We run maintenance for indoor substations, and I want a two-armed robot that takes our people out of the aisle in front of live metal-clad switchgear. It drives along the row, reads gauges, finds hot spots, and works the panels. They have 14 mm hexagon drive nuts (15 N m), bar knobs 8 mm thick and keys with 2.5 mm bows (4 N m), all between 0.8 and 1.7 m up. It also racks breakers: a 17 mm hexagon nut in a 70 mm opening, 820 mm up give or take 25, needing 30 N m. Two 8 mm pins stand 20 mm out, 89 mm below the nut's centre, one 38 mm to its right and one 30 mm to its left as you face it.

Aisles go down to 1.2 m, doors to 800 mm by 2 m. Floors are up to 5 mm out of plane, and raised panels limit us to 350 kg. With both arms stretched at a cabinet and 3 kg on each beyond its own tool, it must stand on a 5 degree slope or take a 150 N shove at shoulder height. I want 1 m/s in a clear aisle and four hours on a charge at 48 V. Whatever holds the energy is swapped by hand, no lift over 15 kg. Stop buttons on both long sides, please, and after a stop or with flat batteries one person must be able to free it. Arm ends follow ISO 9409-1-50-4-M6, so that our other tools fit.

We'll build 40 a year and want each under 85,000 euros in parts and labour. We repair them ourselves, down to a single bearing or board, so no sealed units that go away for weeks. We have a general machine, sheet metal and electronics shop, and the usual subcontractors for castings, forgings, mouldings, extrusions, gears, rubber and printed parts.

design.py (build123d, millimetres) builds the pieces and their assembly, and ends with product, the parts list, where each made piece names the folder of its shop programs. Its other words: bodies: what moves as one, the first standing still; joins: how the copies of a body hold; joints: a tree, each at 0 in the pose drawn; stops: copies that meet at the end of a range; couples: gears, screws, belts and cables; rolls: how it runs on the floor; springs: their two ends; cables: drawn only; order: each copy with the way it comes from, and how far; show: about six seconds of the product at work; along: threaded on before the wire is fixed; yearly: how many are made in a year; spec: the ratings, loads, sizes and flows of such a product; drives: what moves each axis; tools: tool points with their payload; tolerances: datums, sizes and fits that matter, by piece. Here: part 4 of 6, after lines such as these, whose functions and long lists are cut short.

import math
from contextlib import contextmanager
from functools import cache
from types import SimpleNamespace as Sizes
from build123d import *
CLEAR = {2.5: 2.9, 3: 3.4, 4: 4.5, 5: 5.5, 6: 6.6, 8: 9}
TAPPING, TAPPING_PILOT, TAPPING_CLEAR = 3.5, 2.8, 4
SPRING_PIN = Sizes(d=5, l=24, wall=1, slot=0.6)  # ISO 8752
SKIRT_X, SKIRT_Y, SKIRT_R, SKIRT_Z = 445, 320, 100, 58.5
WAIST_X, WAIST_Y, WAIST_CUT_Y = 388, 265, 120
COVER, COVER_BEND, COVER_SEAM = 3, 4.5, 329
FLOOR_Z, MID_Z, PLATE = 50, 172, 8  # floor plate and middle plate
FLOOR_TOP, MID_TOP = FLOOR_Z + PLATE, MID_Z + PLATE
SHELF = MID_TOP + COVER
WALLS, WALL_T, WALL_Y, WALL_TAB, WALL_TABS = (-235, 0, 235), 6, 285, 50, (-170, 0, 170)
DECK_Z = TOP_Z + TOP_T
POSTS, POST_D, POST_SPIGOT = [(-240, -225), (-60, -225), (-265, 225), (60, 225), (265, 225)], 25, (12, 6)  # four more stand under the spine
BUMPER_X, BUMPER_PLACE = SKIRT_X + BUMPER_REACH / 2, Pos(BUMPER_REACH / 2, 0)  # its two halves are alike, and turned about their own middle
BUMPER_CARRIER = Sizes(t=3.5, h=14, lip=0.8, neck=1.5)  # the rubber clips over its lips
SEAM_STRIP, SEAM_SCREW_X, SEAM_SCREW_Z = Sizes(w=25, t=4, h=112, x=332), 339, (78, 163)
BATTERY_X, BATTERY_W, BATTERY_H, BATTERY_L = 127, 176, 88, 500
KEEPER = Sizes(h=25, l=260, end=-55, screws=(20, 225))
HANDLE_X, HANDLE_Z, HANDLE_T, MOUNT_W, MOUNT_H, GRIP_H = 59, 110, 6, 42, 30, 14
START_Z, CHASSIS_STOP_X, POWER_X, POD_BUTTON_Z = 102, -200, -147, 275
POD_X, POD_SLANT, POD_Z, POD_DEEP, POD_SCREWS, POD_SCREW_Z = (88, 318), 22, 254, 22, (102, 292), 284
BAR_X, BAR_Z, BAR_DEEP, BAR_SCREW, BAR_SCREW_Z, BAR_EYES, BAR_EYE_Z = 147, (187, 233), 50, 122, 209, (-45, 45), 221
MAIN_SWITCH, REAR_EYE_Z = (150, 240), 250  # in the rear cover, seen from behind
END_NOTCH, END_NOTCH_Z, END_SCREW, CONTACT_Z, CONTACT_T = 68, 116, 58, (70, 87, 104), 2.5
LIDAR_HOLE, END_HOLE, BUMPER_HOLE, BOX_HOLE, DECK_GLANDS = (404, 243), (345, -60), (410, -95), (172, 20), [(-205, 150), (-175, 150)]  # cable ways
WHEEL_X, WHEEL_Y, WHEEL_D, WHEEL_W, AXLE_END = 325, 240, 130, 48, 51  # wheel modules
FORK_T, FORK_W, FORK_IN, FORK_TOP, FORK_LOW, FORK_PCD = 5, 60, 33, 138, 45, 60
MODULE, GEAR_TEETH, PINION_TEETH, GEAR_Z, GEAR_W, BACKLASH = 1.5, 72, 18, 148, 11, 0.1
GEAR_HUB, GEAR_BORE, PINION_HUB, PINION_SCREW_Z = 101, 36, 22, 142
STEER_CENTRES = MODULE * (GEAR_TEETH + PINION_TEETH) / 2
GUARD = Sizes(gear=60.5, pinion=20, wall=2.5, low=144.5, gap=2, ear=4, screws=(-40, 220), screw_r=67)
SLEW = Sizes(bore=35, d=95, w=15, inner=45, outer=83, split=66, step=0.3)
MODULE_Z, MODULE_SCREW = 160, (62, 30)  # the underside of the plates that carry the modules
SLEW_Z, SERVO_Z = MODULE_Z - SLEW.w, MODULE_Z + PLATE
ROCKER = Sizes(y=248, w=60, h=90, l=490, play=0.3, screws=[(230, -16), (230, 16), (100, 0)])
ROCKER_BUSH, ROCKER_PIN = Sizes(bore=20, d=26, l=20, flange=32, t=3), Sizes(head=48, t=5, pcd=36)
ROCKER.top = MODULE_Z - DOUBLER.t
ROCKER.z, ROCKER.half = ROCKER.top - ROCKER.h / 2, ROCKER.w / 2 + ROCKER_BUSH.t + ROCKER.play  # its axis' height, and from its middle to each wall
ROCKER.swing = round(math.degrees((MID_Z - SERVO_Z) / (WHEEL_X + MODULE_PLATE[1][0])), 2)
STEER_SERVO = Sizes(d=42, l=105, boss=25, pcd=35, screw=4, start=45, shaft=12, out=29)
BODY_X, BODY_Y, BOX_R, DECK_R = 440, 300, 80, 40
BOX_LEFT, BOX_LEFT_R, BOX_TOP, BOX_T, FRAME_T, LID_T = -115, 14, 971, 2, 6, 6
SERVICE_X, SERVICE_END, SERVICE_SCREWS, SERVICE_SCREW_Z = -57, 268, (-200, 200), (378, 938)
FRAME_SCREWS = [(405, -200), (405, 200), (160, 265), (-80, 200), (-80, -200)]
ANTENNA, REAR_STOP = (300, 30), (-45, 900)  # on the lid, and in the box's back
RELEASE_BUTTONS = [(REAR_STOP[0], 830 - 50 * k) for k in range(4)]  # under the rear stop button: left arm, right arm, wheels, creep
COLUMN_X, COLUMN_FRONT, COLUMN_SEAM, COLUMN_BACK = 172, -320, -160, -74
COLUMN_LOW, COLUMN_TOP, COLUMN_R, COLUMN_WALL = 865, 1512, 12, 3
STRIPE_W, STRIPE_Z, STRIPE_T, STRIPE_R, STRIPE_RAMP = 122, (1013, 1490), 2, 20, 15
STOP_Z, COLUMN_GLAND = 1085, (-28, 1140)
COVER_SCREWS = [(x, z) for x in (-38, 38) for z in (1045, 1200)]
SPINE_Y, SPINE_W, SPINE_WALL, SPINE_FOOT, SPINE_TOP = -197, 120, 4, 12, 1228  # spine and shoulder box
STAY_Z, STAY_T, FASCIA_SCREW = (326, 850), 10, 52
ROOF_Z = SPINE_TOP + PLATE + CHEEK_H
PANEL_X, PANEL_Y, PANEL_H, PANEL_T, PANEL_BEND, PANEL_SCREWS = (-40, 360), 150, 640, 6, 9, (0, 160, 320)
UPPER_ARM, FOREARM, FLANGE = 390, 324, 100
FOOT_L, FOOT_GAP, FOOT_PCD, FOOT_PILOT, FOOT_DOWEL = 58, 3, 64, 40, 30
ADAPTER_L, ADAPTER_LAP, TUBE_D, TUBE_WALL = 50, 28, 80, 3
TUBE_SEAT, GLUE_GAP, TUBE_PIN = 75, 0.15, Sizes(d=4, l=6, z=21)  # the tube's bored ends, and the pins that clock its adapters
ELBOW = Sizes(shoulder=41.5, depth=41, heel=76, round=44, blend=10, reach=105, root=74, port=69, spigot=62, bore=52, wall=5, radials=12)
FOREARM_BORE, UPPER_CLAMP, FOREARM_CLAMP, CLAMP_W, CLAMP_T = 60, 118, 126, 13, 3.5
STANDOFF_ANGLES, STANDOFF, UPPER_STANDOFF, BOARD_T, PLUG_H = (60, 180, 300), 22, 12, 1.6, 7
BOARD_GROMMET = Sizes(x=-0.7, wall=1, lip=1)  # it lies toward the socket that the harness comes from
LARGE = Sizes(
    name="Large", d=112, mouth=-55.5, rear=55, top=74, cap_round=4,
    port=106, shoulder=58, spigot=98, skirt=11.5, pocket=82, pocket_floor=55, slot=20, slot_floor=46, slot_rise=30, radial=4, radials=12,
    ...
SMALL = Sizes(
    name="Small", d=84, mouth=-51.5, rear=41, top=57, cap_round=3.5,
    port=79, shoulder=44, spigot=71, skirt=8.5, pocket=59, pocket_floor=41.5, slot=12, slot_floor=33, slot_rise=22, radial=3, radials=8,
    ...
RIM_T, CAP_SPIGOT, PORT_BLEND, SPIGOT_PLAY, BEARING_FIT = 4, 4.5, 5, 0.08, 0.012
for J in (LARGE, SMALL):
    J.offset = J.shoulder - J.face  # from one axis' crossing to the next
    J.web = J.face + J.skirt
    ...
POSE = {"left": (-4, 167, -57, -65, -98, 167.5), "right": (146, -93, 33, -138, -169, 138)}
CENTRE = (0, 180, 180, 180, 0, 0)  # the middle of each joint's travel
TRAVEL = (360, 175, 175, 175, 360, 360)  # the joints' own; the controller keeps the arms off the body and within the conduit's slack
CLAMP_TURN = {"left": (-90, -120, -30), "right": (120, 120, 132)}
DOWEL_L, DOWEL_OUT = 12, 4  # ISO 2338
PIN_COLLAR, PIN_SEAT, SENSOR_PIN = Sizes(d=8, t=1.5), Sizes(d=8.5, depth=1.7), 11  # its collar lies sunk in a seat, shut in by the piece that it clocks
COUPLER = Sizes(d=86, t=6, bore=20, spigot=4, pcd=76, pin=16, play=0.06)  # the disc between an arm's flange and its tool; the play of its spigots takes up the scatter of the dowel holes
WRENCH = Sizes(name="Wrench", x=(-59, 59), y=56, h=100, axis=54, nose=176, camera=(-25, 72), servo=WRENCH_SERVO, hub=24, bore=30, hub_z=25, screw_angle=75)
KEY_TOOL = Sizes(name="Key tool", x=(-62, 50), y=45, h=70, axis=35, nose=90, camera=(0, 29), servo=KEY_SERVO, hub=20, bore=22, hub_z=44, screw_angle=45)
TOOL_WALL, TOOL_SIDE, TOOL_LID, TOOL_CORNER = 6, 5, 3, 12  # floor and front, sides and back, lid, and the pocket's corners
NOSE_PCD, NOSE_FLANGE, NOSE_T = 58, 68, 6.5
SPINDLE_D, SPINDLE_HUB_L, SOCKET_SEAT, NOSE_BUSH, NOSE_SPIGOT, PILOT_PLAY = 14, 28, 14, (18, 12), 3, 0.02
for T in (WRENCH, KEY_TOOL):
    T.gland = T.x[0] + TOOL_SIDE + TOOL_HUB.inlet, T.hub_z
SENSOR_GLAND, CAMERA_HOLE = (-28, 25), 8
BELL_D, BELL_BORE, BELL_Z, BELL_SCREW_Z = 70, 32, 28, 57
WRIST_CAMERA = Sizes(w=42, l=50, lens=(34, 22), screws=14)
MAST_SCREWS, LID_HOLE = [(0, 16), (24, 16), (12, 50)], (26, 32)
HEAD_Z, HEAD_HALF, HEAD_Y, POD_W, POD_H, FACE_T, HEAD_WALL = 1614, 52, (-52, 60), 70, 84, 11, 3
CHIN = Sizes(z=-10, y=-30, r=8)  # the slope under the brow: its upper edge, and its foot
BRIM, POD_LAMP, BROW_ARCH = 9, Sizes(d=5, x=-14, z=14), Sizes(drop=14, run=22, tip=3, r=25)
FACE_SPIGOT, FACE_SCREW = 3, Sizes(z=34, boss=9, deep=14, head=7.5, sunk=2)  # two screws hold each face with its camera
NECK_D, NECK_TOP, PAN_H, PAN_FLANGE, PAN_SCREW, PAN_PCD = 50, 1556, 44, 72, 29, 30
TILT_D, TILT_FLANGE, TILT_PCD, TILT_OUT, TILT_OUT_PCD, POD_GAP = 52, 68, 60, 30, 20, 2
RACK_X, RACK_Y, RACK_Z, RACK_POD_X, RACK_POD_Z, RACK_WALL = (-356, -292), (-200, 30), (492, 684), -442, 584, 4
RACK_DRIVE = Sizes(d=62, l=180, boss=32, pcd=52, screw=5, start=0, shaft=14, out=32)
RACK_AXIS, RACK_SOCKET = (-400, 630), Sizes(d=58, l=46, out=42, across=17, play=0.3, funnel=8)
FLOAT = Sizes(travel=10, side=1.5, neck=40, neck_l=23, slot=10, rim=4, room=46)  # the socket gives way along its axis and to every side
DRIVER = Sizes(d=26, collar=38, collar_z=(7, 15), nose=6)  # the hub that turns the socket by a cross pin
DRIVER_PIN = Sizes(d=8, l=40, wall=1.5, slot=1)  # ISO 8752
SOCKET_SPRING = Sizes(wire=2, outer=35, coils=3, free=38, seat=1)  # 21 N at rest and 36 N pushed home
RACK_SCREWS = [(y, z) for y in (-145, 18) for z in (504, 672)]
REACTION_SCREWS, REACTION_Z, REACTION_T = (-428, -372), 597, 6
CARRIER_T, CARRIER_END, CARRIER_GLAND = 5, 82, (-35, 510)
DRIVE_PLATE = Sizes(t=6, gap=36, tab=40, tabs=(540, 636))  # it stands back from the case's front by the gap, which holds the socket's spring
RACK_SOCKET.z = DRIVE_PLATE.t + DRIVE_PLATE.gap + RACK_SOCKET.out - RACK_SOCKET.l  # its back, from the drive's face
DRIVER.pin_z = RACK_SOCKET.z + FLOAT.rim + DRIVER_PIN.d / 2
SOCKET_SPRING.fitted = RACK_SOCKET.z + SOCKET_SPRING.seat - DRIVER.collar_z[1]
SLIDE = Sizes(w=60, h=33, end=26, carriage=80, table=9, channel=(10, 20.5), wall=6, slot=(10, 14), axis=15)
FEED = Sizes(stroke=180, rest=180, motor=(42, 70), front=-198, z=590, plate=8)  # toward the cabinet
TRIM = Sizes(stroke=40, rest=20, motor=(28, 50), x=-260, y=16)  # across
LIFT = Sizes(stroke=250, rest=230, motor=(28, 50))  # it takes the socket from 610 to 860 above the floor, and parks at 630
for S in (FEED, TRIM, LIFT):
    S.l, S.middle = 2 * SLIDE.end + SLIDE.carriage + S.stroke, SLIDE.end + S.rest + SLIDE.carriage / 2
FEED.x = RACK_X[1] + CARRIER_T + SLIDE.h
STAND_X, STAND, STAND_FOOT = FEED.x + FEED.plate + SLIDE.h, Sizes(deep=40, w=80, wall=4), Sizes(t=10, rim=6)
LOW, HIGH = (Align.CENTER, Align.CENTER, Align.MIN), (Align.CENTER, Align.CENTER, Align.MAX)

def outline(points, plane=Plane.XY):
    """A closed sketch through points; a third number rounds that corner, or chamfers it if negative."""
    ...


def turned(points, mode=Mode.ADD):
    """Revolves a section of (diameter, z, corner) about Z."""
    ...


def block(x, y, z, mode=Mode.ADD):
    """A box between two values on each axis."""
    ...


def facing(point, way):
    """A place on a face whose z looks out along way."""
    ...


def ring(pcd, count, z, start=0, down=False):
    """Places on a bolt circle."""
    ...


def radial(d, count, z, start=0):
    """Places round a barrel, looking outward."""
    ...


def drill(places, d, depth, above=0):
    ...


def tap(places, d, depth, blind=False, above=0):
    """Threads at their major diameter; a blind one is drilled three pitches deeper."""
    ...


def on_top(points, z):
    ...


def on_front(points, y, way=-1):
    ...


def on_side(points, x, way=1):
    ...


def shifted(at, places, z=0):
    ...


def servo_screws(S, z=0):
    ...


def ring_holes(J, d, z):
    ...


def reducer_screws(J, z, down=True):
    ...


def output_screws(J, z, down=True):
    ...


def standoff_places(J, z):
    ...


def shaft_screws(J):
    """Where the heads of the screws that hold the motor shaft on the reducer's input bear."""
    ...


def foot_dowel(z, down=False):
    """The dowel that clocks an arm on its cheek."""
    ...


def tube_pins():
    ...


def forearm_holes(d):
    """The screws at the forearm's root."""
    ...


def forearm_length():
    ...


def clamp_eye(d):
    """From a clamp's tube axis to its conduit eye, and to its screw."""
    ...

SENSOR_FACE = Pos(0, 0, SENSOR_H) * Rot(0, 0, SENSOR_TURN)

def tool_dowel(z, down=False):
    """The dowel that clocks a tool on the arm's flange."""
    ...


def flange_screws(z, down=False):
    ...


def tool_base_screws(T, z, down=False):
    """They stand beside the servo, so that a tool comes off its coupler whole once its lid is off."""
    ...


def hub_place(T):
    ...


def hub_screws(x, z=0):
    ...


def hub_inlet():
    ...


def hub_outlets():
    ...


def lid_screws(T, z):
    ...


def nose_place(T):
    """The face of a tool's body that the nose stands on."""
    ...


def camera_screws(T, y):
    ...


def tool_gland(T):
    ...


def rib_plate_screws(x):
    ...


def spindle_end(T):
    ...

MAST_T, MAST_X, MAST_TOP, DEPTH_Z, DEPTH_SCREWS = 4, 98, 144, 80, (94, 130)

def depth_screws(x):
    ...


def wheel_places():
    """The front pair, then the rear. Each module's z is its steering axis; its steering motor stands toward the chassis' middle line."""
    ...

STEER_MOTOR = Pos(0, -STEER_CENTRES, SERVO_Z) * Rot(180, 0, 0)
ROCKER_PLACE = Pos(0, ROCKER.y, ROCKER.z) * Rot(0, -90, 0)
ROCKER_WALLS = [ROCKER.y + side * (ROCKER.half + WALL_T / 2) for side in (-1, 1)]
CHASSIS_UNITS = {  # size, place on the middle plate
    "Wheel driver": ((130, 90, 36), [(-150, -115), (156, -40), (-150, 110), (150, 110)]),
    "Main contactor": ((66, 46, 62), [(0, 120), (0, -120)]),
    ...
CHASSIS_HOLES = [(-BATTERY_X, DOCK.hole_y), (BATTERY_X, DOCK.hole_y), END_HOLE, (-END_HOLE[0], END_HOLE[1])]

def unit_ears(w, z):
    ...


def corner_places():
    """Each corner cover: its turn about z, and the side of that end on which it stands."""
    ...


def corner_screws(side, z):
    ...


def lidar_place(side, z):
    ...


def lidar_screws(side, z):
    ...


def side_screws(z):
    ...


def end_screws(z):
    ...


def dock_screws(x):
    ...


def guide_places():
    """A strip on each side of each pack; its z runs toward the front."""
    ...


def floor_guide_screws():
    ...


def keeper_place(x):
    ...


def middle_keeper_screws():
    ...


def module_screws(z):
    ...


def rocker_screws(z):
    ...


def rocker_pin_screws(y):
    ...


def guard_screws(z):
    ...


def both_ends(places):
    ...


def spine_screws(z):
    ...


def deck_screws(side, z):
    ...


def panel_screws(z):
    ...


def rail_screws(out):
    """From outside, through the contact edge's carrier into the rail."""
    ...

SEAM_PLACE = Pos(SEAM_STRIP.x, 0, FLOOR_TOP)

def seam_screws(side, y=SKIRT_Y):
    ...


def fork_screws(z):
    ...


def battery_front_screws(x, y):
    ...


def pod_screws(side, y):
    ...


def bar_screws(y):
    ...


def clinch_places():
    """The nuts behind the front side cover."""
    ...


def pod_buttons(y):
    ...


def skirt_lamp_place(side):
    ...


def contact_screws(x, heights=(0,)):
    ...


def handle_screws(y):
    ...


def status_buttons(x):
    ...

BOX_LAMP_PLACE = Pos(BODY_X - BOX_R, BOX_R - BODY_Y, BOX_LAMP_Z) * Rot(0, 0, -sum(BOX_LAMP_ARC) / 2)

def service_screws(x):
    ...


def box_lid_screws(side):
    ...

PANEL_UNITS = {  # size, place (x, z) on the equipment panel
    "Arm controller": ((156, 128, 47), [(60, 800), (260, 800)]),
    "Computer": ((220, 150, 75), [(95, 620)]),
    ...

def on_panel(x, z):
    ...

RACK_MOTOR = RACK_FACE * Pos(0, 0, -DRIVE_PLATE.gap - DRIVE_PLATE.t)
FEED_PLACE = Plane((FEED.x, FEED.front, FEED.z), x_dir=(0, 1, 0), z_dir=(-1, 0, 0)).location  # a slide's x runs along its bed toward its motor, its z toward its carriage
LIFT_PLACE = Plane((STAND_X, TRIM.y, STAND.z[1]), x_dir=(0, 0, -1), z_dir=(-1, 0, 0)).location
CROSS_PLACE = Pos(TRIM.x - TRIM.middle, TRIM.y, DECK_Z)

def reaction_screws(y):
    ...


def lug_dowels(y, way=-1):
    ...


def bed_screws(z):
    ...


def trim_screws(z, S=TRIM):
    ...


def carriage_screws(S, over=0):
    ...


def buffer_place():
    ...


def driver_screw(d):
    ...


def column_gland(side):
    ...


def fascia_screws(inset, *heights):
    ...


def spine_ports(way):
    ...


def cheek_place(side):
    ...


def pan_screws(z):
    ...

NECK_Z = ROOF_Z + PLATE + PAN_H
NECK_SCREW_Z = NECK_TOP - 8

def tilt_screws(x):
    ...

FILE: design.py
def make_head_brow():
    """Its lower edge arches from one pod's face to the other."""
    end, crown, low = HEAD_HALF - BROW_ARCH.tip, HEAD_HALF - BROW_ARCH.run, CHIN.z - BROW_ARCH.drop
    with BuildPart() as brow:
        block((-HEAD_HALF, HEAD_HALF), (HEAD_Y[0] - 7, HEAD_Y[0]), (low, 36.7))
        fillet(brow.edges().filter_by(Axis.X).group_by(Axis.Y)[0], 4)
        extrude(outline([(-end, low), (end, low), (crown, CHIN.z, BROW_ARCH.r), (-crown, CHIN.z, BROW_ARCH.r)], Plane.XZ.offset(-HEAD_Y[0])), 7, mode=Mode.SUBTRACT)
        block((8.3 - HEAD_HALF, HEAD_HALF - 8.3), (HEAD_Y[0], HEAD_Y[0] + 3), (-6, 36.7))
        block((10.3 - HEAD_HALF, HEAD_HALF - 10.3), (HEAD_Y[0] - 4.5, HEAD_Y[0] + 3), (-4, 34.7), Mode.SUBTRACT)
    return brow.part


def make_tilt_case():
    with BuildPart() as case:
        turned([(TILT_OUT + 0.2, -HEAD_HALF), (TILT_D, -HEAD_HALF, -1), (TILT_D, HEAD_HALF), (TILT_FLANGE, HEAD_HALF), (TILT_FLANGE, HEAD_HALF + 2.5), (TILT_OUT + 0.2, HEAD_HALF + 2.5)])
        drill(ring(TILT_PCD, 4, HEAD_HALF + 2.5, 45), TAPPING_CLEAR, 2.5)
    return case.part


POD_SEAT = HEAD_HALF + 7


def make_tilt_output():
    with BuildPart() as shaft:
        turned([(8, -POD_SEAT), (TILT_OUT, -POD_SEAT, -0.5), (TILT_OUT, POD_SEAT, -0.5), (8, POD_SEAT)])
        tap(ring(TILT_OUT_PCD, 2, POD_SEAT, 90) + ring(TILT_OUT_PCD, 2, -POD_SEAT, 90, down=True), 3, 8)
    return shaft.part


POD_START = HEAD_HALF + POD_GAP
POD_MIDDLE = POD_START + POD_W / 2
POD_FRONT = HEAD_Y[0] + 2


def pod_section(inset, y):
    x, z = (POD_START + inset, POD_START + POD_W - inset), POD_H / 2 - inset
    return outline([(x[0], -z, 8 - inset), (x[1], -z, 22 - inset), (x[1], z, 22 - inset), (x[0], z, 8 - inset)], Plane.XZ.offset(-y))


def camera_pod_screws(x):
    return shifted(Rot(0, 90, 0), ring(TILT_OUT_PCD, 2, x, 90))


def face_screws(y):
    return on_front([(POD_MIDDLE, side * FACE_SCREW.z) for side in (-1, 1)], y)


def make_camera_pod():
    with BuildPart() as pod:
        for inset, mode in ((0, Mode.ADD), (HEAD_WALL, Mode.SUBTRACT)):
            with BuildPart(mode=mode):
                extrude(pod_section(inset, POD_FRONT), POD_FRONT - HEAD_Y[1] + inset + 4)
                extrude(outline([(POD_FRONT, inset - POD_H / 2), (HEAD_Y[1] - 4 - inset, inset - POD_H / 2, 26 - inset), (HEAD_Y[1] - 4 - inset, POD_H / 2 - inset, 26 - inset), (POD_FRONT, POD_H / 2 - inset)],
                                Plane.YZ), 200, mode=Mode.INTERSECT)
        with Locations(Rot(0, 90, 0) * Pos(0, 0, POD_START)):
            Cylinder(TILT_FLANGE / 2 + 4, POD_SEAT + 3 - POD_START, align=LOW)
        drill([Rot(0, -90, 0) * Pos(0, 0, -POD_START)], TILT_FLANGE + 3, POD_SEAT - POD_START)
        drill(camera_pod_screws(POD_SEAT + 3), CLEAR[3], 3)
        drill([Rot(0, 90, 0) * Pos(0, 0, POD_SEAT + 3)], 8, 3)
        S, seat = FACE_SCREW, POD_FRONT + FACE_SPIGOT
        for side in (-1, 1):
            block((POD_MIDDLE - S.boss / 2, POD_MIDDLE + S.boss / 2), (seat, seat + S.deep), (side * (S.z - S.boss / 2), side * (POD_H / 2 - 1)))
        drill(face_screws(seat), TAPPING_PILOT, S.deep)
        with BuildSketch(Plane.YZ.offset(POD_START + POD_W)):  # a vent, through which the screws are driven
            with Locations((-10, 0)):
                SlotOverall(52, 8)
        extrude(amount=-HEAD_WALL, mode=Mode.SUBTRACT)
    return pod.part


def eye_screws(y):
    return on_front([(POD_MIDDLE + 4, -24), (POD_MIDDLE + 4, 24)], y)


def eye_lamps(y):
    return on_front([(POD_MIDDLE + 4 + POD_LAMP.x, side * POD_LAMP.z) for side in (-1, 1)], y)


def make_pod_face():
    y = POD_FRONT - FACE_T
    with BuildPart() as face:
        extrude(pod_section(0, POD_FRONT), FACE_T)
        fillet(face.edges().group_by(Axis.Y)[0], 4)
        extrude(pod_section(HEAD_WALL + 0.2, POD_FRONT), -FACE_SPIGOT)
        extrude(pod_section(HEAD_WALL + 2.2, POD_FRONT + FACE_SPIGOT), FACE_T, mode=Mode.SUBTRACT)
        with Locations(*face_screws(POD_FRONT + FACE_SPIGOT)):
            Cylinder(FACE_SCREW.boss / 2, FACE_T + 1, align=LOW)
        drill(face_screws(y), TAPPING_CLEAR, FACE_T + FACE_SPIGOT)
        drill(face_screws(y), FACE_SCREW.head, FACE_SCREW.sunk)
        drill(on_front([(POD_MIDDLE + 4, 0)], y), 26.4, 3)
        drill(eye_screws(y), CLEAR[3], 3)
        drill(eye_lamps(y), POD_LAMP.d + 0.4, 3)
    return face.part


def make_head_camera():
    y, x = POD_FRONT - FACE_T + 3, POD_MIDDLE + 4
    with BuildPart() as camera:
        block((x - 20, x + 20), (y, y + 38), (-29, 29))
        chamfer(camera.edges().filter_by(Axis.Y), 6)
        with Locations(*on_front([(x, 0)], y)):
            Cylinder(13, 2.5, align=LOW)
        with Locations(*eye_lamps(y)):
            Cylinder(POD_LAMP.d / 2, 2.5, align=LOW)
        drill(on_front([(x, 0)], y - 2.5), 18, 1.5)
        tap(eye_screws(y), 3, 7)
    return camera.part


# ---------------------------------------------------------------- putting it together
pieces, places, units, bodies, steps = {}, {}, {}, {"frame": []}, [[]]
joins, joints, stops, springs, couples, drives, cables, tools = [], [], [], [], [], [], [], []
X, Y, Z = Vector(1, 0, 0), Vector(0, 1, 0), Vector(0, 0, 1)


def xyz(vector):
    return [round(v, 4) for v in vector]


def spot(at, x=0, y=0, z=0):
    return xyz((at * Pos(x, y, z)).position)


def way(at, x=0, y=0, z=1):
    return Vector(spot(at, 100 * x, 100 * y, 100 * z)).sub(at.position).normalized()


def copy(piece, at=Location(), body="frame"):
    """Places one more copy of a piece, and gives its name."""
    places.setdefault(piece, []).append(at)
    bodies.setdefault(body, []).append(name := f"{piece}-{len(places[piece])}")
    return name


def step(copies, direction=None, travel=0, **more):
    steps[-1].append({"put": copies, **({"from": xyz(direction), "travel": travel} if direction else {}), **more})


def put(piece, at=Location(), direction=None, travel=0, body="frame", **held):
    """One copy in a step of its own; glue=, weld=, press=, snap= or clamp= name what it is joined to."""
    name = copy(piece, at, body)
    step([name], direction, travel)
    for kind, others in held.items():
        joins.extend([name, other, kind] for other in ([others] if isinstance(others, str) else others))
    return name


@contextmanager
def group(name, direction, travel):
    steps.append([])
    yield
    inner = steps.pop()
    steps[-1].append({"group": name, "steps": inner})
    step(["@" + name], direction, travel)


SCREW_KINDS = {"cap": ("ISO4762", "Cap screw"), "sunk": ("ISO10642", "Countersunk screw"), "button": ("ISO7380", "Button screw"), "set": ("ISO4026", "Set screw"), "tapping": ("TAPPING", "Tapping screw")}


def fasten(kind, d, length, at, body="frame", travel=None):
    """Screws at the places given; those that point the same way go in in one step."""
    # Machine screws are of class 10.9 or better, and are set in medium threadlocker, which no join lists
    standard, title = SCREW_KINDS[kind]
    size = f"{'' if kind == 'tapping' else 'M'}{d}x{length}"
    pieces[f"{title} {size}"] = {"bought": f"{standard} {size}"}
    by_way = {}
    for place in at:
        by_way.setdefault(tuple(round(v, 3) for v in way(place)), []).append((copy(f"{title} {size}", place, body), place))
    for found in by_way.values():
        step([name for name, _ in found], way(found[0][1]), travel or length + 6)


def hinge(name, on, moves, at, span=None, axis=None, **more):
    joints.append({"name": name, "type": "hinge", "on": on, "moves": moves, "at": spot(at), "axis": xyz(axis or way(at)), **({"range": list(span)} if span else {}), **more})


def drive(joint, by, rated, peak, speed, brake=False):
    drives.append({"joint": joint, "by": by, "rated": rated, "peak": peak, "speed": speed, "brake": brake})


def point(body, at, position, direction=None):
    return [body, spot(at, *position)] + ([xyz(way(at, *direction))] if direction else [])


def cable(d, finish, *through):
    """A cable through points; where a point gives no direction, it heads from the point before to the point after."""
    points = [Vector(p[1]) for p in through]
    heading = lambda k: xyz((points[min(k + 1, len(points) - 1)] - points[max(k - 1, 0)]).normalized())
    cables.append({"d": d, "finish": finish, "through": [[p[0], list(p[1]), p[2] if len(p) > 2 else heading(k)] for k, p in enumerate(through)]})


def run(*points, body="frame", at=Location()):
    return [point(body, at, p[:3], p[3:]) for p in points]


def panel_button(piece, at, wall, nut_travel=36):
    put(piece, at, way(at), 60)
    put("Button nut", at * Pos(0, 0, -wall - 5), -way(at), nut_travel)


def cased_unit(piece, size, at):
    units[put(piece, at, way(at), 90)] = at, size
    fasten("cap", 4, 8, shifted(at, unit_ears(size[0], 2)))


def lamp(kind, at, on):
    inward = way(at, -1, 0, 0)
    lens = put(f"{kind} lamp lens", at, inward, 30, glue=on)
    put(f"{kind} lamp strip", at, inward, 20, glue=lens)


def build_wheel_module(n, base, top):
    """On the bench, under a plate of the body base whose upper face is at top."""
    at, steered, rolling, pinion = wheel_places()[n - 1], f"fork {n}", f"wheel {n}", f"steering pinion {n}"
    motor, seat = at * STEER_MOTOR, at * Pos(0, 0, SLEW_Z)
    by = [copy("Steering servo", motor, base), copy("Steering servo shaft", motor * Rot(0, 0, 180 / PINION_TEETH - 90), pinion)]
    step(by, Z, 50)
    fasten("sunk", 4, 16, shifted(motor, servo_screws(STEER_SERVO, PLATE)), base)
    on_shaft = at * Pos(0, -STEER_CENTRES) * Rot(0, 0, 90 - 180 / PINION_TEETH)
    small = put("Steering pinion", on_shaft, -Z, 40, pinion)
    fasten("set", 4, 5, shifted(on_shaft, radial(PINION_HUB, 1, PINION_SCREW_Z, 180)), pinion)
    with group(f"steering ring {n}", -Z, 40):
        gear = put("Steering gear", at, body=steered)
        step([copy("Slewing ring outer", seat, steered), copy("Slewing ring inner", seat, base)], Z, 30)
        fasten("cap", 4, 16, shifted(seat, ring(SLEW.outer, 4, SLEW.w - SLEW.step - 4.4, 45)), steered)
    fasten("sunk", 4, 20, shifted(at, ring(SLEW.inner, 4, top, 45)), base)
    put("Steering guard", at, -Z, 40, base)
    fasten("cap", 4, 10, shifted(at, guard_screws(MODULE_Z - GUARD.ear)), base)
    put("Wheel fork", at, -Z, 30, steered)
    fasten("sunk", 5, 10, shifted(at, fork_screws(FORK_TOP - FORK_T)), steered, 100)
    axle = at * Pos(0, 0, WHEEL_D / 2) * Rot(90, 0, 0)
    hub = [copy("Wheel drive axle", axle, steered), copy("Wheel", axle, rolling)]
    step(hub, -Z, 160)
    for turn in (0, 180):
        nut = axle * Rot(0, turn, 0) * Pos(0, 0, FORK_IN + FORK_T)
        put("Axle nut", nut, way(nut), 16, steered)
    hinge(f"steer {n}", base, steered, seat * Pos(0, 0, SLEW.w / 2), (-135, 135))
    hinge(f"steering motor {n}", base, pinion, on_shaft * Pos(0, 0, SERVO_Z))
    hinge(f"roll {n}", steered, rolling, axle, axis=Y)
    couples.append({"follows": f"steering motor {n}", "drive": f"steer {n}", "ratio": -GEAR_TEETH / PINION_TEETH, "between": [small, gear]})
    drive(f"steer {n}", by, 18, 45, 150)
    drive(f"roll {n}", hub, 10, 30, 1060, True)


def build_running_gear(middle):
    """Each front module and the rocker go in from below as a whole, with the chassis on stands."""
    for n, at in enumerate(wheel_places()[:2], 1):
        with group(f"wheel module {n}", -Z, 260):
            put("Module plate", at)
            build_wheel_module(n, "frame", MID_Z)
        fasten("cap", 6, 18, shifted(at, module_screws(MODULE_Z)), travel=170)
    pivot = Pos(0, ROCKER.y, ROCKER.z) * Rot(-90, 0, 0)
    with group("rocker", -Z, 260):
        beam = put("Rocker beam", ROCKER_PLACE, body="rocker")
        for turn in (0, 180):
            seat = pivot * Rot(0, turn, 0) * Pos(0, 0, ROCKER.w / 2)
            put("Rocker bush", seat, way(seat), 30, "rocker", press=beam)
        with group("rocker top", Z, 20):
            plate = put("Rocker plate", body="rocker")
            put("Rocker doubler", Location(), -Z, 20, "rocker", weld=plate)
        fasten("sunk", 8, 30, rocker_screws(SERVO_Z), "rocker")
        for n in (3, 4):
            build_wheel_module(n, "rocker", SERVO_Z)
    put("Rocker pin", pivot * Pos(0, 0, ROCKER.half + WALL_T), Y, 100)
    fasten("cap", 5, 10, rocker_pin_screws(ROCKER_WALLS[1] + WALL_T / 2 + ROCKER_PIN.t))
    hinge("rocker", "frame", "rocker", pivot, (-ROCKER.swing, ROCKER.swing), holds_by="load")
    stops.extend({"joint": "rocker", "at": end, "between": [plate, middle]} for end in (-ROCKER.swing, ROCKER.swing))


def build_chassis():
    floor = put("Floor plate")
    walls = [put("Cross wall", Pos(x, 0), Z, 150, weld=floor) for x in WALLS]
    walls += [put("Rocker wall", Pos(0, y), Z, 150, weld=floor) for y in ROCKER_WALLS]
    middle = put("Middle plate", Location(), Z, 150, weld=walls)
    for turn in (0, 180):
        put("Bumper rail", BUMPER_PLACE * Rot(0, 0, turn), -Z, 40, weld=floor)
    for turn, side in corner_places():
        put("Seam strip", Rot(0, 0, turn) * Pos(0, side * (SKIRT_Y - COVER - SEAM_STRIP.t / 2)) * SEAM_PLACE, Z, 140, weld=floor)
    for at in on_top(POSTS, MID_TOP) + spine_screws(MID_TOP):
        put("Post", at, Z, 130, weld=middle)
    step([copy("Chassis grommet", at) for at in on_top(CHASSIS_HOLES, MID_TOP)], Z, 130)
    step([copy("Battery guide", at) for at in guide_places()], -Y, BATTERY_L)
    fasten("sunk", 4, 16, floor_guide_screws())
    for x in (-BATTERY_X, BATTERY_X):
        put("Battery dock", Pos(x, 0), -Y, BATTERY_L + 40)
        fasten("sunk", 5, 16, dock_screws(x))
        put("Battery keeper", keeper_place(x), -Y, KEEPER.l + 10)
    fasten("sunk", 4, 20, middle_keeper_screws())
    for turn in (0, 180):
        at = BUMPER_PLACE * Rot(0, 0, turn)
        carrier = put("Bumper carrier", at, way(at, 1, 0, 0), 510)
        fasten("sunk", 3, 8, shifted(at, rail_screws(BUMPER_CARRIER.t)))
        put("Bumper", at, way(at, 1, 0, 0), 510, snap=carrier)
    build_running_gear(middle)
    for piece, (size, points) in CHASSIS_UNITS.items():
        for x, y in points:
            cased_unit(piece, size, Pos(x, y, MID_TOP))
    for turn, piece in ((0, "Charging block"), (180, "Obstacle sensor")):
        at = Rot(0, 0, turn)
        put(piece, at, way(at, 1, 0, 0), 80)
        fasten("cap", 5, 12, shifted(at, end_screws(FLOOR_TOP + 5)))
    step([copy("Charging bar", Pos(SKIRT_X + 1, 0, z)) for z in CONTACT_Z], X, 20)
    fasten("sunk", 3, 8, contact_screws(SKIRT_X + 1 + CONTACT_T, CONTACT_Z))
    corners = {0: [], 180: []}
    for turn, side in corner_places():
        at = Rot(0, 0, turn)
        with group(f"corner {turn} {side}", way(at, 1, 0, 0), 160):
            corners[turn].append(cover := put("Lidar corner cover" if side > 0 else "Mirrored corner cover", at))
            lamp("Skirt", at * skirt_lamp_place(side), cover)
        fasten("button", 4, 10, shifted(at, corner_screws(side, SHELF)))
        fasten("sunk", 3, 8, shifted(at, seam_screws(side)))
        lidar = at * lidar_place(side, SHELF)
        step([copy("Lidar", lidar), copy("Lidar hood", lidar)], Z, 130)
        fasten("button", 4, 12, shifted(at, lidar_screws(side, SHELF + 3)))
    for turn, covers in corners.items():
        for piece in ("End strip", "End surround"):
            put(piece, Rot(0, 0, turn), way(Rot(0, 0, turn), 1, 0, 0), 30, glue=covers)
    with group("rear side", Y, 120):
        at = Rot(0, 0, 180)
        cover, switch = put("Rear side cover", at), at * on_front([MAIN_SWITCH], COVER - WAIST_Y)[0]
        isolator = put("Main switch", switch, -Y, 30)
        put("Button nut", switch * Pos(0, 0, COVER), Y, 20)
        put("Main switch knob", switch, Y, 20, press=isolator)
        for x in BAR_EYES:
            put("Range sensor", at * Pos(x, COVER - WAIST_Y, REAR_EYE_Z) * Rot(90, 0, 0), -Y, 20, glue=cover)
    with group("front side", -Y, 120):
        cover = put("Front side cover")
        for at in clinch_places():
            put("Clinch nut", at, Y, 10, press=cover)
        panel_button("Start button", *on_front([(0, START_Z)], -SKIRT_Y), COVER)
        with group("button pod", -Y, 70):
            put("Button pod")
            for piece, at in zip(("Chassis stop button", "Power button"), pod_buttons(-WAIST_Y - POD_DEEP)):
                panel_button(piece, at, 3, 50)
        put("Blank pod", Location(), -Y, 40)
        fasten("button", 3, 25, pod_screws(-1, -WAIST_Y - POD_DEEP) + pod_screws(1, -WAIST_Y - POD_DEEP))
        with group("sensor bar", -Y, 70):
            bar = put("Sensor bar")
            for x in BAR_EYES:
                put("Range sensor", Pos(x, 2.5 - WAIST_Y - BAR_DEEP, BAR_EYE_Z) * Rot(90, 0, 0), Y, 60, glue=bar)
        fasten("cap", 4, 50, bar_screws(5 - WAIST_Y - BAR_DEEP))
    fasten("button", 4, 10, both_ends(side_screws(SHELF)))
    for x in (-BATTERY_X, BATTERY_X):
        at = Pos(x, 0)
        with group(f"battery {x}", -Y, BATTERY_L + 30):
            put("Battery", at)
            put("Battery front", at, -Y, 20)
            seats = [at * Pos(dx, -SKIRT_Y - COVER, HANDLE_Z) * Rot(90, 0, 0) for dx in (-HANDLE_X, 0, HANDLE_X)]
            step([copy("Handle mount", seats[0]), copy("Handle grip", seats[1]), copy("Handle mount", seats[2])], -Y, 30)
            fasten("sunk", 5, 20, shifted(at, handle_screws(-SKIRT_Y - COVER - HANDLE_T)))
        fasten("button", 4, 8, battery_front_screws(x, -SKIRT_Y - COVER))
    put("Top plate", Location(), Z, 60)
    fasten("sunk", 8, 25, on_top(POSTS, DECK_Z))
    put("Box grommet", Pos(*BOX_HOLE, DECK_Z), Z, 20)
    step([copy("Cable gland", at) for at in on_top(DECK_GLANDS, DECK_Z)], Z, 20)


COLUMN = Pos(COLUMN_X, 0)


def build_upper_body():
    with group("spine", Z, 60):
        foot = put("Spine foot", COLUMN)
        tube = put("Spine tube", COLUMN, Z, 40, weld=foot)
        for z in STAY_Z:
            put("Fascia stay", COLUMN * Pos(0, 0, z), -Y, 90, weld=tube)
        floor = put("Shoulder floor", COLUMN, Z, 40, weld=tube)
        cheeks = [put("Shoulder cheek", COLUMN * cheek_place(side), Z, 140, weld=floor) for side in (-1, 1)]
        put("Shoulder roof", COLUMN, Z, 40, weld=cheeks)
    fasten("cap", 8, 35, spine_screws(DECK_Z + SPINE_FOOT))
    for at in (spine_ports(-1)[0], spine_ports(1)[1]):
        put("Spine grommet", COLUMN * at, way(at), 20)
    for side in (-1, 1):
        step([copy("Cover standoff", COLUMN * at) for at in on_front(COVER_SCREWS, SPINE_Y + side * SPINE_W / 2, side)], side * Y, 30)
    pan = COLUMN * Pos(0, SPINE_Y, ROOF_Z + PLATE)
    by = [copy("Pan actuator", pan), copy("Pan actuator output", pan, "neck")]
    step(by, Z, 60)
    fasten("cap", 4, 12, shifted(COLUMN, pan_screws(ROOF_Z + PLATE + 6)))
    hinge("head pan", "frame", "neck", pan * Pos(0, 0, PAN_H - 6), (-80, 80))
    drive("head pan", by, 2, 6, 300)
    with group("equipment", Z, 60):
        put("Equipment panel")
        for piece, (size, points) in PANEL_UNITS.items():
            for p in points:
                cased_unit(piece, size, on_panel(*p))
    fasten("cap", 5, 16, panel_screws(DECK_Z + PANEL_T))
    fascia = put("Column fascia", COLUMN, -Y, 60)
    fasten("button", 4, 10, shifted(COLUMN, fascia_screws(0, *STAY_Z)))
    put("Grille panel", COLUMN, -Y, 20, glue=fascia)
    with group("box", Z, 1200):
        lower = put("Lower box frame")
        rails = [put("Service rail", Pos(0, y), Z, 60, weld=lower) for y in SERVICE_SCREWS]
        upper = put("Upper box frame", Location(), Z, 60, weld=rails)
        shell = put("Box shell", Location(), Z, 700, weld=[lower, upper])
        put("Box pillar", Location(), -Y, 40, weld=[lower, upper])
        lamp("Box", BOX_LAMP_PLACE, shell)
        put("Status window", Location(), X, 20, glue=shell)
        for piece, at in zip(("Run button", "Mode button"), status_buttons(BODY_X + 2)):
            panel_button(piece, at, BOX_T + 2)
        panel_button("Stop button", *on_front([REAR_STOP], BODY_Y, 1), BOX_T)
        for at in on_front(RELEASE_BUTTONS, BODY_Y, 1):
            panel_button("Release button", at, BOX_T)
    fasten("cap", 5, 14, on_top(FRAME_SCREWS, DECK_Z + FRAME_T))
    step([copy("Service cover")], path=[[-20, -20, 0], [0, -600, 0]])  # it slides out forward, between box and racking stand
    fasten("button", 4, 8, service_screws(BOX_LEFT))
    with group("column front", Z, 700):
        front = put("Column front cover", COLUMN)
        for side in (-1, 1):
            at = COLUMN * column_gland(side)
            put("Conduit gland", at, way(at), 40)
            put("Gland nut", at * Pos(0, 0, -COLUMN_WALL - 5), -way(at), 30)
    fasten("sunk", 4, 10, shifted(COLUMN, on_front(COVER_SCREWS, COLUMN_FRONT)))
    put("Column stripe", COLUMN, -Y, 100, glue=front)  # foam tape, which is peeled to reach the cover's screws
    panel_button("Stop button", COLUMN * on_front([(0, STOP_Z)], COLUMN_FRONT - STRIPE_T - 0.1)[0], COLUMN_WALL + STRIPE_T + 0.1, 270)


def close_covers():
    """These come off again for service with arms and head in place."""
    step([copy("Column rear cover", COLUMN)], path=[[0, 100, 0], [0, 0, 130], [0, 330, 0]])
    fasten("button", 4, 10, shifted(COLUMN, on_front(COVER_SCREWS, COLUMN_BACK, 1)))
    put("Left box lid", Location(), -X, 300)
    with group("right lid", (X + 0.15 * Z).normalized(), 300):
        put("Right box lid")
        put("Antenna", Pos(*ANTENNA, BOX_TOP + LID_T), Z, 30)
        put("Gland nut", Pos(*ANTENNA, BOX_TOP - 5), -Z, 20)
    fasten("sunk", 4, 12, box_lid_screws(-1) + box_lid_screws(1))
    for side, piece in ((-1, "Front deck half"), (1, "Rear deck half")):
        put(piece, Location(), side * Y, 320)
        fasten("cap", 4, 12, deck_screws(side, DECK_Z + 5), travel=60)


def build_slide(name, piece, S, at, on, moves, direction, rated, peak, speed, brake=False):
    """Its joint counts away from its motor."""
    step(pair := [copy(piece, at, on), copy(f"{piece} carriage", at, moves)], direction, 50)
    ends = [S.rest - S.stroke, S.rest]
    joints.append({"name": name, "type": "slide", "on": on, "moves": moves, "at": spot(at, S.middle, 0, SLIDE.axis), "axis": xyz(way(at, -1, 0, 0)), "range": ends})
    stops.extend({"joint": name, "at": end, "between": pair} for end in ends)
    drive(name, pair, rated, peak, speed, brake)


def build_racking_unit():
    """The wrench's camera finds the cabinet's nut. The lift raises the unit to it, the cross slide takes out the error of parking, and the feed sets the lug on its pins."""
    stand, lift, moving, spindle, sprung, web = "racking stand", "racking plate", "racking carriage", "racking spindle", "racking socket", RACK_X[1] + CARRIER_T
    front, back = RACK_Y[0], RACK_Y[0] + DRIVE_PLATE.gap
    build_slide("racking cross", "Trim slide", TRIM, CROSS_PLACE, "frame", stand, Z, 250, 500, 100, True)
    fasten("cap", 5, 20, shifted(CROSS_PLACE, trim_screws(SLIDE.channel[0])), travel=40)
    with group("stand", Z, 30):
        foot = put("Stand foot", body=stand)
        put("Racking stand", Location(), Z, 30, stand, weld=foot)
    fasten("cap", 5, 18, shifted(CROSS_PLACE, carriage_screws(TRIM, STAND_FOOT.t)), stand)
    build_slide("racking lift", "Lift slide", LIFT, LIFT_PLACE, stand, lift, -X, 250, 500, 100, True)
    fasten("cap", 5, 16, shifted(LIFT_PLACE, trim_screws(SLIDE.channel[0], LIFT)), stand, 40)
    put("Feed plate", Location(), -X, 30, lift)
    fasten("sunk", 5, 16, shifted(LIFT_PLACE, carriage_screws(LIFT, FEED.plate)), lift)
    build_slide("racking feed", "Racking slide", FEED, FEED_PLACE, lift, moving, -X, 150, 400, 250)
    fasten("button", 5, 16, shifted(FEED_PLACE, bed_screws(-FEED.plate)), lift)
    with group("carrier", -X, 40):
        carrier = put("Racking carrier", body=moving)
        plate = put("Drive plate", Location(), -X, 20, moving, weld=carrier)
        for at in reaction_screws(back + DRIVE_PLATE.t):
            put("Lug nut", at * Rot(180, 0, 0), Y, 10, moving, press=plate)
    fasten("sunk", 5, 12, shifted(FEED_PLACE, carriage_screws(FEED, CARRIER_T)), moving)
    put("Cable gland", *on_side([CARRIER_GLAND], RACK_X[1], -1), -X, 20, moving)
    step(by := [copy("Racking drive", RACK_MOTOR, moving), copy("Racking drive shaft", RACK_MOTOR, spindle)], Y, 50)
    fasten("sunk", RACK_DRIVE.screw, 12, shifted(RACK_MOTOR, servo_screws(RACK_DRIVE, DRIVE_PLATE.t)), moving)
    put("Racking case", Location(), -X, 170, moving)
    fasten("tapping", TAPPING, 16, on_side(RACK_SCREWS, web), moving)
    with group("lug spacer", -Y, 50):
        spacer = put("Lug spacer", body=moving)
        for at in shifted(Location(), lug_dowels(front) + lug_dowels(back, 1), DOWEL_OUT - DOWEL_L):
            put("Dowel pin", at, way(at), 15, moving, press=spacer)
    put("Reaction lug", Location(), -Y, 30, moving)
    fasten("button", 5, 50, reaction_screws(front - REACTION_T), moving)
    put("Door buffer", *buffer_place(), -Y, 12, moving)
    seat, across = RACK_MOTOR * Pos(0, 0, DRIVER.collar_z[1]), RACK_MOTOR * radial(DRIVER_PIN.l, 1, DRIVER.pin_z, 90)[0]
    with group("sprung socket", -Y, 60):
        driver = put("Socket driver", RACK_MOTOR, body=spindle)
        spring = put("Socket spring", seat, -Y, 50, spindle)
        socket = put("Racking socket", RACK_MOTOR * Pos(0, 0, RACK_SOCKET.z), -Y, 30, sprung)
        pin = put("Driver pin", across, way(across), 50, spindle, press=driver)
    fasten("set", 5, 12, shifted(RACK_MOTOR, driver_screw(DRIVER.collar)), spindle, 40)
    hinge("racking", moving, spindle, RACK_MOTOR)
    drive("racking", by, 35, 47, 240)
    joints.append({"name": "socket float", "type": "slide", "on": spindle, "moves": sprung, "at": spot(RACK_MOTOR, 0, 0, DRIVER.pin_z), "axis": xyz(Y), "range": [0, FLOAT.travel]})
    stops.extend({"joint": "socket float", "at": end, "between": [socket, pin]} for end in (0, FLOAT.travel))
    springs.append({"copy": spring, "from": [spindle, spot(seat)], "to": [sprung, spot(seat, 0, 0, SOCKET_SPRING.fitted)]})


def build_head():
    at = COLUMN * Pos(0, SPINE_Y)
    put("Neck", at, Z, 160, "neck")
    fasten("cap", 3, 14, shifted(at, ring(PAN_PCD, 4, NECK_Z + 7)), "neck", 150)
    head = at * Pos(0, 0, HEAD_Z)
    axis = head * Rot(0, 90, 0)
    with group("head", Z, 60):
        housing = put("Head housing", head, body="neck")
        by = [copy("Tilt actuator", axis, "neck"), copy("Tilt actuator output", axis, "camera pods")]
        step(by, X, 130)
        fasten("tapping", TAPPING, 9.5, shifted(head, tilt_screws(HEAD_HALF + 2.5)), "neck")
        put("Head brow", head, -Y, 30, "neck", glue=housing)
        for turn in (0, 180):
            side = head * Rot(0, turn, 0)
            put("Camera pod", side, way(side, 1, 0, 0), 40, "camera pods")
            fasten("cap", 3, 10, shifted(side, camera_pod_screws(POD_SEAT + 3)), "camera pods", 80)
            with group(f"camera {turn}", -Y, 70):
                put("Pod face", side, body="camera pods")
                put("Thermal camera" if turn else "Zoom camera", side, Y, 50, "camera pods")
                fasten("button", 3, 8, shifted(side, eye_screws(POD_FRONT - FACE_T)), "camera pods")
            fasten("tapping", TAPPING, 22, shifted(side, face_screws(POD_FRONT - FACE_T + FACE_SCREW.sunk)), "camera pods")
    fasten("button", 3, 8, shifted(at, radial(NECK_D + 8, 3, NECK_SCREW_Z, 90)), "neck")
    hinge("head tilt", "neck", "camera pods", axis, (-45, 45))
    drive("head tilt", by, 2, 6, 300)

def build_joint(J, name, at, turn, case, output, direction, last=False):
    """One joint module. Its housing, at its place, is on the body case; its output, turned by turn, is on the body output."""
    # The O-rings keep dust out; a film of sealant, which no join lists, closes the spigots and the caps' screw seats
    n, out, rotor, up = J.name, at * Rot(0, 0, turn), f"{name} rotor", way(at)
    with group(name, direction, 40):
        housing = put(f"{n} joint housing", at, body=case)
        stator = put(f"{n} stator", at, up, 90, case, glue=housing)
        with group(f"{name} gear", -up, 130):
            gear = [copy(f"{n} reducer housing", at, case), copy(f"{n} reducer output", out, output), copy(f"{n} reducer input", at, rotor)]
            step(gear)
            with group(f"{name} shaft", up, 30):
                shaft, seat = put(f"{n} motor shaft", at, body=rotor), at * Pos(0, 0, J.steady_z)
                step(rings := [copy(f"{n} tube bearing inner ring", seat, output), copy(f"{n} tube bearing outer ring", seat, rotor)], -up, 35)
                joins.append([rings[1], shaft, "press"])
            fasten("cap", *J.input_screw, shifted(at, shaft_screws(J)), rotor)
            magnets = put(f"{n} rotor", at, up, 70, rotor, glue=shaft)
        fasten("cap", J.screw, J.reducer_screw, shifted(at, reducer_screws(J, J.seat - J.flange_t)), case, 40)
        with group(f"{name} flange", -up, 140):
            flange = put("Tool flange" if last else f"{n} output flange", out, body=output)
            put(f"{n} centre tube", out, up, 30, output, glue=flange)
            put(f"{n} output seal", out * Pos(0, 0, J.output - 1.55), up, 120, output)
        fasten("cap", J.screw, J.output_screw, shifted(out, output_screws(J, J.web)), output, 70 if last else None)
        seat = at * Pos(0, 0, J.bearing_z)
        step(rings := [copy(f"{n} bearing inner ring", seat, rotor), copy(f"{n} bearing outer ring", seat, case)], up, 60)
        joins.append([rings[0], shaft, "press"])
        put(f"{n} end shield", at, up, 60, case)
        step([copy("Board standoff", place, case) for place in shifted(at, standoff_places(J, J.ledge + RIM_T))], up, 50)
        step([copy(f"{n} brake", at, case), copy(f"{n} brake disc", at, rotor)], up, 50)
        fasten("cap", *J.brake_screw, shifted(at, ring(J.brake_pcd, 3, J.brake_z + J.brake_t)), case)
        for kind, place, body in (("motor", at, rotor), ("output", out, output)):
            with group(f"{name} {kind} encoder", up, 30):
                hub = put(f"{n} {kind} encoder hub", place, body=body)
                put(f"{n} {kind} encoder ring", place * Pos(0, 0, J.ring_z), up, 10, body, glue=hub)
        with group(f"{name} board", up, 30):
            put(f"{n} driver board", at * Pos(0, 0, J.board_z), body=case)
            put(f"{n} board grommet", at * Pos(BOARD_GROMMET.x, 0, J.board_z + BOARD_T), up, 15, case)
        step([copy("Cap standoff", place, case) for place in shifted(at, standoff_places(J, J.board_z + BOARD_T))], up, 20)
        with group(f"{name} cap", up, 40):
            cap = put("Wrist end cap" if last else f"{n} cap", at, body=case)
            put(f"{n} cap seal", at * Pos(0, 0, J.rear - CAP_SPIGOT + 2.25), -up, 15, case)
            if last:
                put("Teach button", at * Pos(0, 0, J.top - 0.8), up, 15, case, glue=cap)
        fasten("sunk", 3, 10, shifted(at, standoff_places(J, J.top)), case)
    hinge(rotor, case, rotor, at)
    drive(name, [stator, magnets], J.rated, J.peak, J.speed, True)
    wire(2.5, "red silicone", motor_lead(J), body=case, at=at, bend=3.05)  # three leads and their angled plug, drawn as one
    wire(1.5, "blue silicone", brake_lead(J), body=case, at=at, bend=3.05)
    return gear


def ring_screws(J, at, body, z=None):
    fasten("sunk", J.radial, 12 if J is LARGE else 10, shifted(at, ring_holes(J, J.port, J.face + J.skirt / 2 if z is None else z)), body)


def arm_frames(side, pose):
    """The arm's foot, its six housings and its elbow, as they stand in the pose."""
    L, S, (q1, q2, q3, q4, q5, q6) = LARGE, SMALL, pose
    foot = COLUMN * cheek_place(side)
    h1 = foot * Pos(0, 0, FOOT_L - L.face) * Rot(0, 0, q1)
    h2 = h1 * Rot(0, 90, 0) * Pos(0, 0, L.offset) * Rot(0, 0, q2)
    h3 = h2 * Pos(UPPER_ARM, 0) * Rot(0, 0, 180)
    elbow = h3 * Pos(0, 0, L.face - ELBOW.shoulder) * Rot(0, 0, q3)
    h4 = elbow * Pos(FOREARM, 0) * Rot(0, 180, 0)
    h5 = h4 * Pos(0, 0, -S.offset) * Rot(0, 0, q4) * Rot(0, -90, 0)
    h6 = h5 * Pos(0, 0, -S.offset) * Rot(0, 0, q5) * Rot(0, -90, 0)
    return foot, (h1, h2, h3, h4, h5, h6), elbow, h6 * Pos(0, 0, -FLANGE) * Rot(0, 0, q6) * Rot(180, 0, 0)


def clamp_places(arm, h2, elbow):
    along = [h2 * Pos(UPPER_CLAMP, 0), h2 * Pos(UPPER_ARM - UPPER_CLAMP, 0), elbow * Pos(FOREARM_CLAMP, 0)]
    return [at * Rot(0, 90, 0) * Rot(0, 0, turn) for at, turn in zip(along, CLAMP_TURN[arm])]


def build_tool(T, arm, at, body):
    """A tool is built and tried on the bench, and goes on to its coupler with only its lid off."""
    S, spindle, nose, out, back = T.servo, f"{arm} spindle", at * nose_place(T), way(at), way(at, -1, 0, 0)
    ahead, motor = way(nose), nose * Pos(0, 0, -TOOL_WALL)
    with group(T.name, out, 40):
        put(f"{T.name} body", at, body=body)
        by = [copy(S.name, motor, body), copy(f"{S.name} shaft", motor, spindle)]
        step(by, path=[xyz(-(S.out + 1) * ahead), xyz(T.h * out)])
        fasten("sunk", S.screw, 12, shifted(nose, servo_screws(S)), body)
        seat = at * hub_place(T)
        step([copy("Tool hub", seat, body), copy("Hub inlet plug", seat * hub_inlet(), body), *[copy("Hub outlet plug", seat * place, body) for place in hub_outlets()]], out, T.h)
        fasten("sunk", 3, 10, shifted(at, hub_screws(T.x[0], T.hub_z)), body)
        put("Conduit gland", at * tool_gland(T), way(at, 0, 1, 0), 40, body)
        eye = at * Pos(T.camera[0], -T.y, T.camera[1])
        step([copy("Wrist camera", eye, body), copy("Wrist camera lens", eye * Pos(0, -WRIST_CAMERA.w / 2, WRIST_CAMERA.l / 2), body)], way(at, 0, -1, 0), 60)
        fasten("cap", 4, 10, shifted(at, camera_screws(T, -T.y - 4)), body, 60)
        shaft = put(f"{T.name} spindle", nose, ahead, 40, spindle)
        fasten("set", 4, 6, shifted(nose, radial(T.hub, 1, 9, 180)), spindle)
        with group(f"{T.name} nose", ahead, T.nose + 30):
            tube = put(f"{T.name} nose", nose, body=body)
            put("Nose bush", nose * Pos(0, 0, T.nose - NOSE_BUSH[1]), ahead, 30, body, press=tube)
        fasten("cap", 4, 12, shifted(nose, ring(NOSE_PCD, 4, NOSE_T, 45)), body, T.nose + 20)
        if T is KEY_TOOL:
            put("Key tool bell", nose, ahead, 110, body)
            fasten("set", 5, 16, shifted(nose, radial(BELL_BORE - 0.05 + 32, 1, BELL_SCREW_Z, 180)), body)
        socket = nose * Pos(0, 0, spindle_end(T) - SOCKET_SEAT)
        hub = put(f"{T.name} socket", socket, ahead, 30, spindle)
        pin = socket * radial(SPRING_PIN.l, 1, SOCKET_SEAT / 2)[0]
        put("Spring pin", pin, way(pin), 36, spindle, press=[hub, shaft])
        if T is WRENCH:
            put("Cable gland", at * on_front([SENSOR_GLAND], -T.y)[0], way(at, 0, -1, 0), 50, body)
            put("Wrench guard", at, back, 30, body)
            fasten("button", 4, 8, shifted(at, rib_plate_screws(T.x[0] - 3)), body)
        else:
            with group("camera mast", way(at, 0, 1, 0), 70):
                put("Camera mast", at, body=body)
                put("Depth camera", at, back, 40, body)
                fasten("button", 3, 8, shifted(at, depth_screws(MAST_X + MAST_T / 2)), body)
            fasten("button", 4, 10, shifted(at, on_front(MAST_SCREWS, T.y + MAST_T, 1)), body)
    fasten("cap", 4, 12, shifted(at, tool_base_screws(T, COUPLER.t + TOOL_WALL)), body, T.h)
    put(f"{T.name} lid", at * Pos(0, 0, T.h - TOOL_LID), out, 20, body)
    fasten("sunk", 3, 10, shifted(at, lid_screws(T, T.h)), body)
    if T is KEY_TOOL:
        put("Grommet", at * Pos(*LID_HOLE, T.h), out, 15, body)
    hinge(spindle, body, spindle, nose * Pos(0, 0, T.nose - 6))
    drive(spindle, by, S.rated, S.peak, S.speed)


def build_arm(arm, side, T):
    L, S, pose = LARGE, SMALL, POSE[arm]
    foot, housings, elbow, flange = arm_frames(side, pose)
    h1, h2, h3, h4, h5, h6 = housings
    link = ["frame"] + [f"{arm} link {k}" for k in range(1, 7)]
    clamps = clamp_places(arm, h2, elbow)

    def joint(k, direction):
        """The first two housings ride on their outputs; the others carry them."""
        J, at, name, q, rides = L if k <= 3 else S, housings[k - 1], f"{arm} J{k}", pose[k - 1], k <= 2
        case, output = (link[k], link[k - 1]) if rides else (link[k - 1], link[k])
        turn = -q if rides else q
        gear = build_joint(J, name, at, turn, case, output, direction, k == 6)
        off = (q - CENTRE[k - 1] + 180) % 360 - 180
        hinge(name, link[k - 1], link[k], at * Pos(0, 0, J.output + 8), (-TRAVEL[k - 1] - off, TRAVEL[k - 1] - off))
        couples.append({"follows": f"{name} rotor", "drive": name, "ratio": 100 if rides else -100, "between": [gear[2], gear[1]], "unit": True})
        return at * Rot(0, 0, turn)

    put("Dowel pin", foot * foot_dowel(DOWEL_OUT - DOWEL_L)[0], way(foot), 90, press=f"Shoulder cheek-{1 if side < 0 else 2}")
    put("Arm foot", foot, way(foot), 90)
    fasten("cap", 8, 20, shifted(foot, ring(FOOT_PCD, 6, 10)), travel=80)
    ring_screws(L, joint(1, way(h1)), link[0])
    ring_screws(L, joint(2, way(h2)), link[1])
    ends, along = [h * Rot(0, 90, 0) * Pos(0, 0, L.shoulder) for h in (h2, h3)], way(h2, 1, 0, 0)
    with group(f"{arm} upper arm", along, 40):
        first = put("Tube adapter", ends[0], body=link[2])
        tube = put("Upper arm tube", ends[0] * Pos(0, 0, ADAPTER_L), along, 50, link[2], glue=first)
        for at, travel in zip(clamps[:2], (180, 40)):
            put("Upper arm clamp", at, along, travel, link[2], clamp=tube)
            fasten("tapping", TAPPING, 16, [at * facing((clamp_eye(TUBE_D)[1], 9, 0), (0, 1, 0))], link[2])
        second = put("Tube adapter", ends[1], along, 50, link[2], glue=tube)
        for at, adapter in zip(shifted(ends[0] * Pos(0, 0, ADAPTER_L), tube_pins(), -TUBE_PIN.l), (first, second)):
            put("Tube pin", at, way(at), 15, link[2], press=[tube, adapter])
    ring_screws(L, ends[0], link[2], z=L.skirt / 2)
    out3 = joint(3, along)
    ring_screws(L, ends[1], link[2], z=L.skirt / 2)
    put("Elbow", elbow, -way(h3), 40, link[3])
    ring_screws(L, out3, link[3])
    start, along = elbow * Rot(0, 90, 0) * Pos(0, 0, ELBOW.reach), way(elbow, 1, 0, 0)
    with group(f"{arm} forearm", along, 40):
        tube = put("Forearm tube", start, body=link[3])
        put("Forearm clamp", clamps[2], -along, 50, link[3], clamp=tube)
        fasten("tapping", TAPPING, 16, [clamps[2] * facing((clamp_eye(ELBOW.port)[1], 9, 0), (0, 1, 0))], link[3])
    fasten("sunk", S.radial, 10, shifted(start, forearm_holes(ELBOW.port)), link[3])
    out4 = joint(4, along)
    ring_screws(S, start, link[3], z=forearm_length() - S.skirt / 2)
    out5 = joint(5, -way(h4))
    ring_screws(S, out4, link[4])
    joint(6, -way(h5))
    ring_screws(S, out5, link[5])
    face = f"Tool flange-{len(places['Tool flange'])}"
    tools.append({"on": face, "at": spot(flange), "payload_kg": 3})
    if T is WRENCH:
        put("Sensor pin", flange * tool_dowel(DOWEL_OUT - SENSOR_PIN)[0], way(flange), 20, link[6], press=face)
        put("Force sensor", flange, way(flange), 30, link[6])
        fasten("cap", 6, 16, shifted(flange, flange_screws(6)), link[6], 45)
        flange *= SENSOR_FACE
    with group(f"{arm} coupler", way(flange), 30):
        coupler = put("Tool coupler", flange, body=link[6])
        put("Coupler pin", flange * tool_dowel((COUPLER.t + COUPLER.pin) / 2, True)[0], -way(flange), 20, link[6], press=coupler)
    fasten("cap", 6, 16, shifted(flange, flange_screws(COUPLER.t)), link[6])
    build_tool(T, arm, flange, link[6])
    wire_arm(arm, side, T, link, foot, housings, elbow, flange, clamps)


# ---------------------------------------------------------------- cables
# Under the covers they are tied to plates, panel and spine at each bend; the ties aren't drawn
POWER, SIGNAL, DATA = "orange PVC", "grey PVC", "blue PVC"
FLEXING, FLEX_BEND = "orange PUR", 5  # robot cable for a twist of 360 degrees a metre and moving bends of five diameters; it is tied at its ends only
